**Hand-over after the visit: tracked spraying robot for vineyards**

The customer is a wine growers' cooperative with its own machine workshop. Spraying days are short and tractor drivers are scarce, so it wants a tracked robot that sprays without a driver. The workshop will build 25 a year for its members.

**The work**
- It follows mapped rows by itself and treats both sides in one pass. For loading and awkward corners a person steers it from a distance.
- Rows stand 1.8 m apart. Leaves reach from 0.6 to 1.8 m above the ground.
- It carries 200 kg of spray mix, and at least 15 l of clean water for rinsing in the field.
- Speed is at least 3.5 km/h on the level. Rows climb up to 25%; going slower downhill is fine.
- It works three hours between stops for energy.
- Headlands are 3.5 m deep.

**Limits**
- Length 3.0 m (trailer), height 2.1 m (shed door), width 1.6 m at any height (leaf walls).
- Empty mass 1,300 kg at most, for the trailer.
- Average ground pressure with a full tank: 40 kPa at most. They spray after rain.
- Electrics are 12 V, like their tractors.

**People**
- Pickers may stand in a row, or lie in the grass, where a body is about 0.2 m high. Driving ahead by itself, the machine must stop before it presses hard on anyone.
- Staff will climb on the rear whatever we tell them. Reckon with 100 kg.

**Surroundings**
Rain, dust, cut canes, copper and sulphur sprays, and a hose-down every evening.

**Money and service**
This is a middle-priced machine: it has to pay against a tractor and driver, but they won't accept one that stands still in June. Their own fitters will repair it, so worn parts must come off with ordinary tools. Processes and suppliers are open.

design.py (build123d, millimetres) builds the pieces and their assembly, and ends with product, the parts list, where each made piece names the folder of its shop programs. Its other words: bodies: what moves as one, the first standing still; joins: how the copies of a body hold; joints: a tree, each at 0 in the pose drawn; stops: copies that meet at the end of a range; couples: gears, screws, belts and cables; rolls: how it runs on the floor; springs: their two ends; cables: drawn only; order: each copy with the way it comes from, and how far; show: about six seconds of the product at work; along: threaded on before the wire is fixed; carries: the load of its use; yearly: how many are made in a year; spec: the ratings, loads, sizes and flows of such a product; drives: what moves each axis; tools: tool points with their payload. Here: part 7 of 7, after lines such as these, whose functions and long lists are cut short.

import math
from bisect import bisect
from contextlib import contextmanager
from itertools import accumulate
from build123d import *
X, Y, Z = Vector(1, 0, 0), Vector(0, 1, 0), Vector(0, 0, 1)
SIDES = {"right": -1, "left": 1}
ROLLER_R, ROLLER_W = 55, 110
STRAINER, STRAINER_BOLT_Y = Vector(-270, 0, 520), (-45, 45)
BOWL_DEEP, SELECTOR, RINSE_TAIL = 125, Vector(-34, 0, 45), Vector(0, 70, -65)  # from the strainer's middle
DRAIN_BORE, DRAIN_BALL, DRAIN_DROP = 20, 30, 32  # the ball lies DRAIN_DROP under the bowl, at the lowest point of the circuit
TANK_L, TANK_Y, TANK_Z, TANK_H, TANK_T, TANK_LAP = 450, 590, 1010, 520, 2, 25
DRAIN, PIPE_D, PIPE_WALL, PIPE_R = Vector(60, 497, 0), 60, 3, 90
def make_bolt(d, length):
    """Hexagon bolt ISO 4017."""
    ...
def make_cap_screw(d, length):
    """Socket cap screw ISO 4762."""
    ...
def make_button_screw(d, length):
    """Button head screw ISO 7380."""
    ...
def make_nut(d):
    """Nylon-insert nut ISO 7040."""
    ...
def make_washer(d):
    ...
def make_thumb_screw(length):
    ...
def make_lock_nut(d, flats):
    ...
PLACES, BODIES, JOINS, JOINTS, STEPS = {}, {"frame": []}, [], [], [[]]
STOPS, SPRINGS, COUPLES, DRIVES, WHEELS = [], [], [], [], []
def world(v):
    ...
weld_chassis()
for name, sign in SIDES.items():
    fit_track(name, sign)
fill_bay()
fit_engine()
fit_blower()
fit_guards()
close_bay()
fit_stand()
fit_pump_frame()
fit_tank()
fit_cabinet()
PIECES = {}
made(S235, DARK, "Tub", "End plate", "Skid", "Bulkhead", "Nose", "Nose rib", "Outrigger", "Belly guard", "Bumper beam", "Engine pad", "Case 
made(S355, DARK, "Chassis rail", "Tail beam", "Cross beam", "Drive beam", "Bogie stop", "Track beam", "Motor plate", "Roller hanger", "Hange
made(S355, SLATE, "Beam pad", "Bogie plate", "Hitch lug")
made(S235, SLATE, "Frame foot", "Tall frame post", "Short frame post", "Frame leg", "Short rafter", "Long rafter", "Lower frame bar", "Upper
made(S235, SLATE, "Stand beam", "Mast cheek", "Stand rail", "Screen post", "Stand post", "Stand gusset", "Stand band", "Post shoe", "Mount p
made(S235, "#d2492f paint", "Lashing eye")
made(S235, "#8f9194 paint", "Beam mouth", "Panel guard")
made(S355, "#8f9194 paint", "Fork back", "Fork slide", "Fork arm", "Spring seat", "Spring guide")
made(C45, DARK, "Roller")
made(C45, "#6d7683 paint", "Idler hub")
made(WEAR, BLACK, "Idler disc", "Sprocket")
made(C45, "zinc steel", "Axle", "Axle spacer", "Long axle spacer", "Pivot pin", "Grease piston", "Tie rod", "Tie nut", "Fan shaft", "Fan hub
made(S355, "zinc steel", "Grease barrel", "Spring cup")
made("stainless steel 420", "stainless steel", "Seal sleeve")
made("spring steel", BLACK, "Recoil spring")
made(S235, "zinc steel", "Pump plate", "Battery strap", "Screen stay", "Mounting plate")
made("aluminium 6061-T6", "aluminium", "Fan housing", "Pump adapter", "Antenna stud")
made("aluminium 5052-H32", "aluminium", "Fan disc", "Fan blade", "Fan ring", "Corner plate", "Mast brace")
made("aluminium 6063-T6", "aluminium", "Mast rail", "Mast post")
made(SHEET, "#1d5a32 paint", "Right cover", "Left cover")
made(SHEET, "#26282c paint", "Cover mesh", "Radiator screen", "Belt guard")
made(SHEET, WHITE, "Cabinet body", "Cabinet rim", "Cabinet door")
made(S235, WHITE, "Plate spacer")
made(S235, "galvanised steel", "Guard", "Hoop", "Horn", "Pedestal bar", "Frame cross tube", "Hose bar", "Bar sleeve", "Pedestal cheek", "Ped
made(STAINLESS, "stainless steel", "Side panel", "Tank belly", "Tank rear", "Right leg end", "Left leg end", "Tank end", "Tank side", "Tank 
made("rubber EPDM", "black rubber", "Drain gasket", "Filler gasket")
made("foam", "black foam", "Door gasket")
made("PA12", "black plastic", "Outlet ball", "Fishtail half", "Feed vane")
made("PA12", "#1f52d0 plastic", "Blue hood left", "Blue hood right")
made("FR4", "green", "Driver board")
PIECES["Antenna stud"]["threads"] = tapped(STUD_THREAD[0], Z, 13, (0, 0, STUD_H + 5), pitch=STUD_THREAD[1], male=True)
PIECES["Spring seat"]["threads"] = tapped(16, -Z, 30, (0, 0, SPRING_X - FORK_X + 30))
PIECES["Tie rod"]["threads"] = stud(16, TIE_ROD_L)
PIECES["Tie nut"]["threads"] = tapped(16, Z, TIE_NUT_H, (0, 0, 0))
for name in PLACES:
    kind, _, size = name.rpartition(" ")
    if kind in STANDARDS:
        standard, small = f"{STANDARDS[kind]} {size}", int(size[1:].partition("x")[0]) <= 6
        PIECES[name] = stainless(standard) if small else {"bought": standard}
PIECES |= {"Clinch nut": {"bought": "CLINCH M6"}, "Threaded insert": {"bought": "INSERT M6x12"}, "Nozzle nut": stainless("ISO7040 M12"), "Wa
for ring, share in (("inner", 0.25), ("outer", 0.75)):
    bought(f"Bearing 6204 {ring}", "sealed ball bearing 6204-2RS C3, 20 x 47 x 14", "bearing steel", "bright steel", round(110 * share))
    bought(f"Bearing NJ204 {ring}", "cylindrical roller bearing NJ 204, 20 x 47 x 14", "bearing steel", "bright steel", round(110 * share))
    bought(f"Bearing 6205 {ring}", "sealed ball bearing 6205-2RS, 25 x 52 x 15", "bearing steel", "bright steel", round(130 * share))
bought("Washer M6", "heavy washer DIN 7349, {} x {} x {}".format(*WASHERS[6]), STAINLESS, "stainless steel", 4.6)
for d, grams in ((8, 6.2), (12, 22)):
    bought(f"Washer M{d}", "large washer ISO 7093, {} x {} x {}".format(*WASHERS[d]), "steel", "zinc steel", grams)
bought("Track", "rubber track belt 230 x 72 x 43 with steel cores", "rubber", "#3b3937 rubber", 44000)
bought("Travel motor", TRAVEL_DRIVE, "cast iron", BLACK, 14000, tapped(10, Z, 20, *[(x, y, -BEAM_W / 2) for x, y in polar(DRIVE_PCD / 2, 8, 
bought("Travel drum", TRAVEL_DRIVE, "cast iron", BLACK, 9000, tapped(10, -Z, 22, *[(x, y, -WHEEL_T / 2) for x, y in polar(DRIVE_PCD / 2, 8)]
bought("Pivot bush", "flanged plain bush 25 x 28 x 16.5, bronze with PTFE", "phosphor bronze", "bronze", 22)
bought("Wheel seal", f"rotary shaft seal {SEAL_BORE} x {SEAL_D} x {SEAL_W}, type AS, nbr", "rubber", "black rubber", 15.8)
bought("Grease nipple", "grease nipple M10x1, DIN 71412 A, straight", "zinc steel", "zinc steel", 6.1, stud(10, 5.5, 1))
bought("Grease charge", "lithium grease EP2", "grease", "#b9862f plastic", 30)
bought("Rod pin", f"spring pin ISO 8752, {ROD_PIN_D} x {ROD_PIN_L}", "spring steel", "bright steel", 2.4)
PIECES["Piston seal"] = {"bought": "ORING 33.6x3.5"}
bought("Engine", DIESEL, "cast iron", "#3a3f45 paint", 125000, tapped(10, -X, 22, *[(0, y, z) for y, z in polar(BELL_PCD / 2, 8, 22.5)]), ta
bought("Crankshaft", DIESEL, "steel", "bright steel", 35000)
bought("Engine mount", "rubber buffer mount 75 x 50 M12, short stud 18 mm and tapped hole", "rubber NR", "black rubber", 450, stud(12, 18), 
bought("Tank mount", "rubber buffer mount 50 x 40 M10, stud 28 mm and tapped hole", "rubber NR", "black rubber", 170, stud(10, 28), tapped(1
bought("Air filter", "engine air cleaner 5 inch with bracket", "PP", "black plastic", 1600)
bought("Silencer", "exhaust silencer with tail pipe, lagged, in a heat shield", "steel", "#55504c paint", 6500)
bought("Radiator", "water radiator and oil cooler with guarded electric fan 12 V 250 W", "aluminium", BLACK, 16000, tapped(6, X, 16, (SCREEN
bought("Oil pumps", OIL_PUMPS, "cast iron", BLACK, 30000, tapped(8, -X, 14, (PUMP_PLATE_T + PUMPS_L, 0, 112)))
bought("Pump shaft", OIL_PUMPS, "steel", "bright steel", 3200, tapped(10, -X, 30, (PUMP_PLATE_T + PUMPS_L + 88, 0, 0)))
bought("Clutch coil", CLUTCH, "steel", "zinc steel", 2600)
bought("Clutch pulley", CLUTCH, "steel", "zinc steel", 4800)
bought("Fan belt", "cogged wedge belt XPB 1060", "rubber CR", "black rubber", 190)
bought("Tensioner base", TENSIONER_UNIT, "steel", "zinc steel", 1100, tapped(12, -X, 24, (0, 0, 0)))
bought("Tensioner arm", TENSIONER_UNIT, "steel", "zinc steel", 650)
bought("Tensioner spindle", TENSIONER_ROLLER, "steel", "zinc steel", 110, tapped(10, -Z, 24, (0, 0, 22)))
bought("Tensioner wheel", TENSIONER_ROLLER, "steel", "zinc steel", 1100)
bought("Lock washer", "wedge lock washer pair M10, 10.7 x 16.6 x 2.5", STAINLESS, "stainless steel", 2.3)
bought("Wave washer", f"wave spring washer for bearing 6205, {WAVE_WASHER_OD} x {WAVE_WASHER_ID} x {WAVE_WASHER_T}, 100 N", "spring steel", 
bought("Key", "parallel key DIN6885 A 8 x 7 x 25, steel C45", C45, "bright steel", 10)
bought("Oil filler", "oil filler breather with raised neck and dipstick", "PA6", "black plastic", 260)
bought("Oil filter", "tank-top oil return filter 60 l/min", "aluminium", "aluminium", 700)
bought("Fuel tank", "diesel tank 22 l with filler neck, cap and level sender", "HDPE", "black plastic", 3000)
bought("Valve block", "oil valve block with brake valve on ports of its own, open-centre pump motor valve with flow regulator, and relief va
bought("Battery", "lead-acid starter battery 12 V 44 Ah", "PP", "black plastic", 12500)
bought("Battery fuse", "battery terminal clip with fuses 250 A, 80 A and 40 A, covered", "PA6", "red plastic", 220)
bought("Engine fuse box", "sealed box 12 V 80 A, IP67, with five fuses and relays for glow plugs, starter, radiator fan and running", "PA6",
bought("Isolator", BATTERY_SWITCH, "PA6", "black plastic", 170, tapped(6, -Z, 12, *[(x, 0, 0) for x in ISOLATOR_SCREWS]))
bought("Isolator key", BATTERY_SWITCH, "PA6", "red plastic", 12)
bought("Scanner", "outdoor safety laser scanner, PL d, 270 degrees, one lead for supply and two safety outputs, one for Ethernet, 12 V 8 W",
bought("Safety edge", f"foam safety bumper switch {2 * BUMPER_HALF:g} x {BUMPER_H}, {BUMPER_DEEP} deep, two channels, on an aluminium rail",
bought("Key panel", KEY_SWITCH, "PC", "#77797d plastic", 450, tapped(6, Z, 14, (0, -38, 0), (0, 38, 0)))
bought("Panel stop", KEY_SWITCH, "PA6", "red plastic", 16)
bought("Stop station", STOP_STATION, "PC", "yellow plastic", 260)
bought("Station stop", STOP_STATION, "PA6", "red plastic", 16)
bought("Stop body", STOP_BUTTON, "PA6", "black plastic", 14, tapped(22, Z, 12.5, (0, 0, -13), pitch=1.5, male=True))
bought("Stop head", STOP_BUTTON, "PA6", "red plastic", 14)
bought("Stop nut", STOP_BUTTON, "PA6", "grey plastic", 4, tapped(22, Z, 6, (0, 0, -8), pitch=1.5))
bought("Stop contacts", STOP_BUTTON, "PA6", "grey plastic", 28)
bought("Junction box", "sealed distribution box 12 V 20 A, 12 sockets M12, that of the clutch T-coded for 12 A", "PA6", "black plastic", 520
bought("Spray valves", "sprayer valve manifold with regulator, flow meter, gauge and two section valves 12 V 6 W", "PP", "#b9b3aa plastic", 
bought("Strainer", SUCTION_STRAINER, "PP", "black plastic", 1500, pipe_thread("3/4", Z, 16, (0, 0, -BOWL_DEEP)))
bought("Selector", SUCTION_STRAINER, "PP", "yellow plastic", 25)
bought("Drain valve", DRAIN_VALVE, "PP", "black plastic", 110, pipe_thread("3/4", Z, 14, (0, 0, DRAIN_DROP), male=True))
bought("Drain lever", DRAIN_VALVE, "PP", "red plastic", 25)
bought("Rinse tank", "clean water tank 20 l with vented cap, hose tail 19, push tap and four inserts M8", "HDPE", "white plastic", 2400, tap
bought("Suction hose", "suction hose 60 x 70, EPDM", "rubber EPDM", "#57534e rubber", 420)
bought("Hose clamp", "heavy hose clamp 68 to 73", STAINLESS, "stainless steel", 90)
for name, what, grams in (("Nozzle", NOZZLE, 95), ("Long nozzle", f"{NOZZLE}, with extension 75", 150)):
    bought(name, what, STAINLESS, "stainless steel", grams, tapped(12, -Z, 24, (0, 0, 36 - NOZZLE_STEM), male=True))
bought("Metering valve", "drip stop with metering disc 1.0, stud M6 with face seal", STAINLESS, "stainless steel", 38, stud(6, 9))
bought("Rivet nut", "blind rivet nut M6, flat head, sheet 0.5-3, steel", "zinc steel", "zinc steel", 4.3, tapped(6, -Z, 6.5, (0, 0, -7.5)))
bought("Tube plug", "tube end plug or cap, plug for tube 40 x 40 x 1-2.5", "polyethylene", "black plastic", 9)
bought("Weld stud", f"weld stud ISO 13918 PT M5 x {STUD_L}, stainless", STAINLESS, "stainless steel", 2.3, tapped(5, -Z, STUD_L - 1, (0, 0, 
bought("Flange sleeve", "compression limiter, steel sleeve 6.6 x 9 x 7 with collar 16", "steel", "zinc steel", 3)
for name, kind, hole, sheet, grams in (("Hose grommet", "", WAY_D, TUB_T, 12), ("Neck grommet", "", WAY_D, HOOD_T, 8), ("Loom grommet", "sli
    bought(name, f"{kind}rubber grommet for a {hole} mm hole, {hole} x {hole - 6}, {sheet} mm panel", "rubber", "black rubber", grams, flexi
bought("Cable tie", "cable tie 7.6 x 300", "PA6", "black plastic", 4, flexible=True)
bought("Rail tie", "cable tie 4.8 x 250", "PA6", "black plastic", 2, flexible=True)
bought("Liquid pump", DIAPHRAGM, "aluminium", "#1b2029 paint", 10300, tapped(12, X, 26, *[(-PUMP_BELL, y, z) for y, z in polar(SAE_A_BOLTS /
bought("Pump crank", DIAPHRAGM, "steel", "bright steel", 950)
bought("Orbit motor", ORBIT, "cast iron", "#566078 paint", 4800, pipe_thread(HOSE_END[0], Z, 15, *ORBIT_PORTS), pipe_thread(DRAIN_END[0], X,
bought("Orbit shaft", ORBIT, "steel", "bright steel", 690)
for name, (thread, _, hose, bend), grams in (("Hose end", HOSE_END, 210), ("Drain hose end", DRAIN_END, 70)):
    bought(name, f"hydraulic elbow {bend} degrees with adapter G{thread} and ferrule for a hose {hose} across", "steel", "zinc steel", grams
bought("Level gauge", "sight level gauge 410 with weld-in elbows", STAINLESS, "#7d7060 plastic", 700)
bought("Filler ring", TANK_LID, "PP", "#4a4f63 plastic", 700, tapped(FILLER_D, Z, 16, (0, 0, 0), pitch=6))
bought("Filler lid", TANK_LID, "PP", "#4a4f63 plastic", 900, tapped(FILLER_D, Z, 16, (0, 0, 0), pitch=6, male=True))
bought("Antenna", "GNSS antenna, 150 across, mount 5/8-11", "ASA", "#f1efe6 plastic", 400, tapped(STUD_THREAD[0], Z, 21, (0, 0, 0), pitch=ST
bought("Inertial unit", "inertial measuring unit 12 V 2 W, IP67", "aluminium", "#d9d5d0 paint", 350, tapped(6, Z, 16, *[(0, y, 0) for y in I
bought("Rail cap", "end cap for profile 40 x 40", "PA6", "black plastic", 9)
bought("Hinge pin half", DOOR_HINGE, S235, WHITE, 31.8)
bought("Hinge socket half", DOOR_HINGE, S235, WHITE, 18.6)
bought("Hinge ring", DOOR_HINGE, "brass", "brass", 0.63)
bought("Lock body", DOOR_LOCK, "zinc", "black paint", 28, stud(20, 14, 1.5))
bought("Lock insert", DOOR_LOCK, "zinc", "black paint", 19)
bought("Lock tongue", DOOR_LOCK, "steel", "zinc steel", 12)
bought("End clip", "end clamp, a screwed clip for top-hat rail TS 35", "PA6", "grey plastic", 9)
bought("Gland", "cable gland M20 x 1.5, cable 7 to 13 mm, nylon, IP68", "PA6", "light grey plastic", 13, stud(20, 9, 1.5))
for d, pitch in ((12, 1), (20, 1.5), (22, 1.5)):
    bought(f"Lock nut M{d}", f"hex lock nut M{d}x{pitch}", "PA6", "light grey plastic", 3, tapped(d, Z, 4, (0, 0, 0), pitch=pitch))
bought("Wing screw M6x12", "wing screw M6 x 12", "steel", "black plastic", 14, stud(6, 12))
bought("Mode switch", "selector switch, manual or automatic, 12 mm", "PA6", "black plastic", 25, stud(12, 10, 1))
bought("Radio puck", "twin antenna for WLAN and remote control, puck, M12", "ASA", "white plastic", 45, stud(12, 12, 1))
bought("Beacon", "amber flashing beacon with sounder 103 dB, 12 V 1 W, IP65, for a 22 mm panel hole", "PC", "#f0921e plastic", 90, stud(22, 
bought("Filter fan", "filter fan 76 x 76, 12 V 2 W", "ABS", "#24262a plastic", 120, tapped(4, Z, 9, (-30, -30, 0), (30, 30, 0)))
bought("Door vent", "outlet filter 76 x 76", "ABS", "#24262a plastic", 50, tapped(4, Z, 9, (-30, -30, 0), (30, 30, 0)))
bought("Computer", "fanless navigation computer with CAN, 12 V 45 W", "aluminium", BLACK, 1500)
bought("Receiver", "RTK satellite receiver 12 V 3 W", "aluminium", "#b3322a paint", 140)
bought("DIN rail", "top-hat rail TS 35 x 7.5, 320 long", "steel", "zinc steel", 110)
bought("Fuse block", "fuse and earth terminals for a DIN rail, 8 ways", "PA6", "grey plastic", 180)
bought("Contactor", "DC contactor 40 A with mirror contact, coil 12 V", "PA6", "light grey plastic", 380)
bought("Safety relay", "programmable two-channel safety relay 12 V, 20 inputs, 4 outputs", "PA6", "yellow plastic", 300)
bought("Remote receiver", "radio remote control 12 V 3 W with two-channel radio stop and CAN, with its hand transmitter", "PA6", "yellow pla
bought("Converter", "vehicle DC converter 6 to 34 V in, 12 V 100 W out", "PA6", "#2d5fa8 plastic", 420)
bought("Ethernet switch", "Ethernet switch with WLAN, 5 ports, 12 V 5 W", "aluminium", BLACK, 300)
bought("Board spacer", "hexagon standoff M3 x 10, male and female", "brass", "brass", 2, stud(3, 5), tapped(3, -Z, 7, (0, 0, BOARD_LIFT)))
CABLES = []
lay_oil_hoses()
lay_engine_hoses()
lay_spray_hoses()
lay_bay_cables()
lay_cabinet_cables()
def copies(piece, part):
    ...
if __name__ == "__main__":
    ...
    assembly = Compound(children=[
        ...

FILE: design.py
        *copies("Bolt M6x16", make_bolt(6, 16)),  # Bolt M6x16
        *copies("Bolt M6x20", make_bolt(6, 20)),  # Bolt M6x20
        *copies("Bolt M8x12", make_bolt(8, 12)),  # Bolt M8x12
        *copies("Bolt M8x16", make_bolt(8, 16)),  # Bolt M8x16
        *copies("Bolt M8x20", make_bolt(8, 20)),  # Bolt M8x20
        *copies("Bolt M10x20", make_bolt(10, 20)),  # Bolt M10x20
        *copies("Bolt M10x25", make_bolt(10, 25)),  # Bolt M10x25
        *copies("Bolt M10x30", make_bolt(10, 30)),  # Bolt M10x30
        *copies("Bolt M12x25", make_bolt(12, 25)),  # Bolt M12x25
        *copies("Bolt M12x30", make_bolt(12, 30)),  # Bolt M12x30
        *copies("Bolt M12x35", make_bolt(12, 35)),  # Bolt M12x35
        *copies("Bolt M12x40", make_bolt(12, 40)),  # Bolt M12x40
        *copies("Bolt M12x45", make_bolt(12, 45)),  # Bolt M12x45
        *copies("Bolt M12x65", make_bolt(12, 65)),  # Bolt M12x65
        *copies("Bolt M12x70", make_bolt(12, 70)),  # Bolt M12x70
        *copies("Bolt M12x90", make_bolt(12, 90)),  # Bolt M12x90
        *copies("Bolt M16x45", make_bolt(16, 45)),  # Bolt M16x45
        *copies("Button screw M4x6", make_button_screw(4, 6)),  # Button screw M4x6
        *copies("Button screw M4x8", make_button_screw(4, 8)),  # Button screw M4x8
        *copies("Button screw M6x10", make_button_screw(6, 10)),  # Button screw M6x10
        *copies("Cap screw M3x6", make_cap_screw(3, 6)),  # Cap screw M3x6
        *copies("Cap screw M4x8", make_cap_screw(4, 8)),  # Cap screw M4x8
        *copies("Cap screw M5x16", make_cap_screw(5, 16)),  # Cap screw M5x16
        *copies("Cap screw M6x12", make_cap_screw(6, 12)),  # Cap screw M6x12
        *copies("Cap screw M6x16", make_cap_screw(6, 16)),  # Cap screw M6x16
        *copies("Cap screw M6x20", make_cap_screw(6, 20)),  # Cap screw M6x20
        *copies("Cap screw M6x25", make_cap_screw(6, 25)),  # Cap screw M6x25
        *copies("Cap screw M6x45", make_cap_screw(6, 45)),  # Cap screw M6x45
        *copies("Cap screw M6x55", make_cap_screw(6, 55)),  # Cap screw M6x55
        *copies("Cap screw M8x16", make_cap_screw(8, 16)),  # Cap screw M8x16
        *copies("Cap screw M8x20", make_cap_screw(8, 20)),  # Cap screw M8x20
        *copies("Cap screw M8x25", make_cap_screw(8, 25)),  # Cap screw M8x25
        *copies("Cap screw M8x55", make_cap_screw(8, 55)),  # Cap screw M8x55
        *copies("Cap screw M8x65", make_cap_screw(8, 65)),  # Cap screw M8x65
        *copies("Cap screw M10x35", make_cap_screw(10, 35)),  # Cap screw M10x35
        *copies("Cap screw M10x40", make_cap_screw(10, 40)),  # Cap screw M10x40
        *copies("Lock nut M12", make_lock_nut(12, 15)),  # Lock nut M12
        *copies("Lock nut M20", make_lock_nut(20, 24)),  # Lock nut M20
        *copies("Lock nut M22", make_lock_nut(22, 27)),  # Lock nut M22
        *copies("Nut M5", make_nut(5)),  # Nut M5
        *copies("Nut M6", make_nut(6)),  # Nut M6
        *copies("Nut M8", make_nut(8)),  # Nut M8
        *copies("Nut M12", make_nut(12)),  # Nut M12
        *copies("Nut M16", make_nut(16)),  # Nut M16
        *copies("Washer M5", make_washer(5)),  # Washer M5
        *copies("Washer M6", make_washer(6)),  # Washer M6
        *copies("Washer M8", make_washer(8)),  # Washer M8
        *copies("Washer M12", make_washer(12)),  # Washer M12
        *copies("Wing screw M6x12", make_thumb_screw(12)),  # Wing screw M6x12
    ])

RUN = 1500
FLOWS = [{"of": "water", "bar": 0.1, "in": world((DRAIN.X, s * DRAIN.Y, TANK_Z - 5)), "out": world(STRAINER + Z * 90), "bore": 25} for s in SIDES.values()]
FLOWS += [{"of": "water", "bar": 0.1, "in": world(STRAINER), "out": world(STRAINER - Z * (BOWL_DEEP + DRAIN_DROP + 54)), "open": {"drain": 90}, "shut": {"drain": 0}, "bore": 18}]

product = {
    "name": "Tracked vineyard spraying robot",
    "yearly": 25,
    "pieces": PIECES,
    "bodies": BODIES,
    "joins": JOINS,
    "joints": JOINTS,
    "stops": STOPS,
    "springs": SPRINGS,
    "couples": COUPLES,
    "drives": DRIVES,
    "rolls": {"along": world(X), "wheels": WHEELS},
    "tools": [{"on": "Tank belly-1", "at": world((TANK_L / 2, 0, TANK_Z + 340)), "payload_kg": 200}],
    # With a full tank it tips backward at 25 degrees, forward at 34 and sideways at 38. The controller allows rows up to 30%,
    # ramps the tracks at 0.5 m/s2 (on such a climb the front lifts at 1.5) and slows downhill, by the inertial unit's pitch, to 0.5 m/s at 30%.
    # By itself it only drives ahead and turns; it backs at 0.3 m/s, and only while the remote control's lever is held.
    "carries": [{"on": ["Tank belly-1"], "newtons": 2000}],
    "cables": CABLES,
    "order": STEPS[0],
    "show": [
        {"move": {"right outlet.lean": 25, "left outlet.lean": -25}, "seconds": 1},
        {"move": {"roll": RUN, "engine": 2880, "pump": 1440, **{name: round(math.degrees(RUN / ROLLER_R)) for name in BODIES if "bogie roller" in name}}, "seconds": 5, "steady": True},
    ],
    "spec": {"grams": 1000000, "volts": 12, "flows": FLOWS},
}
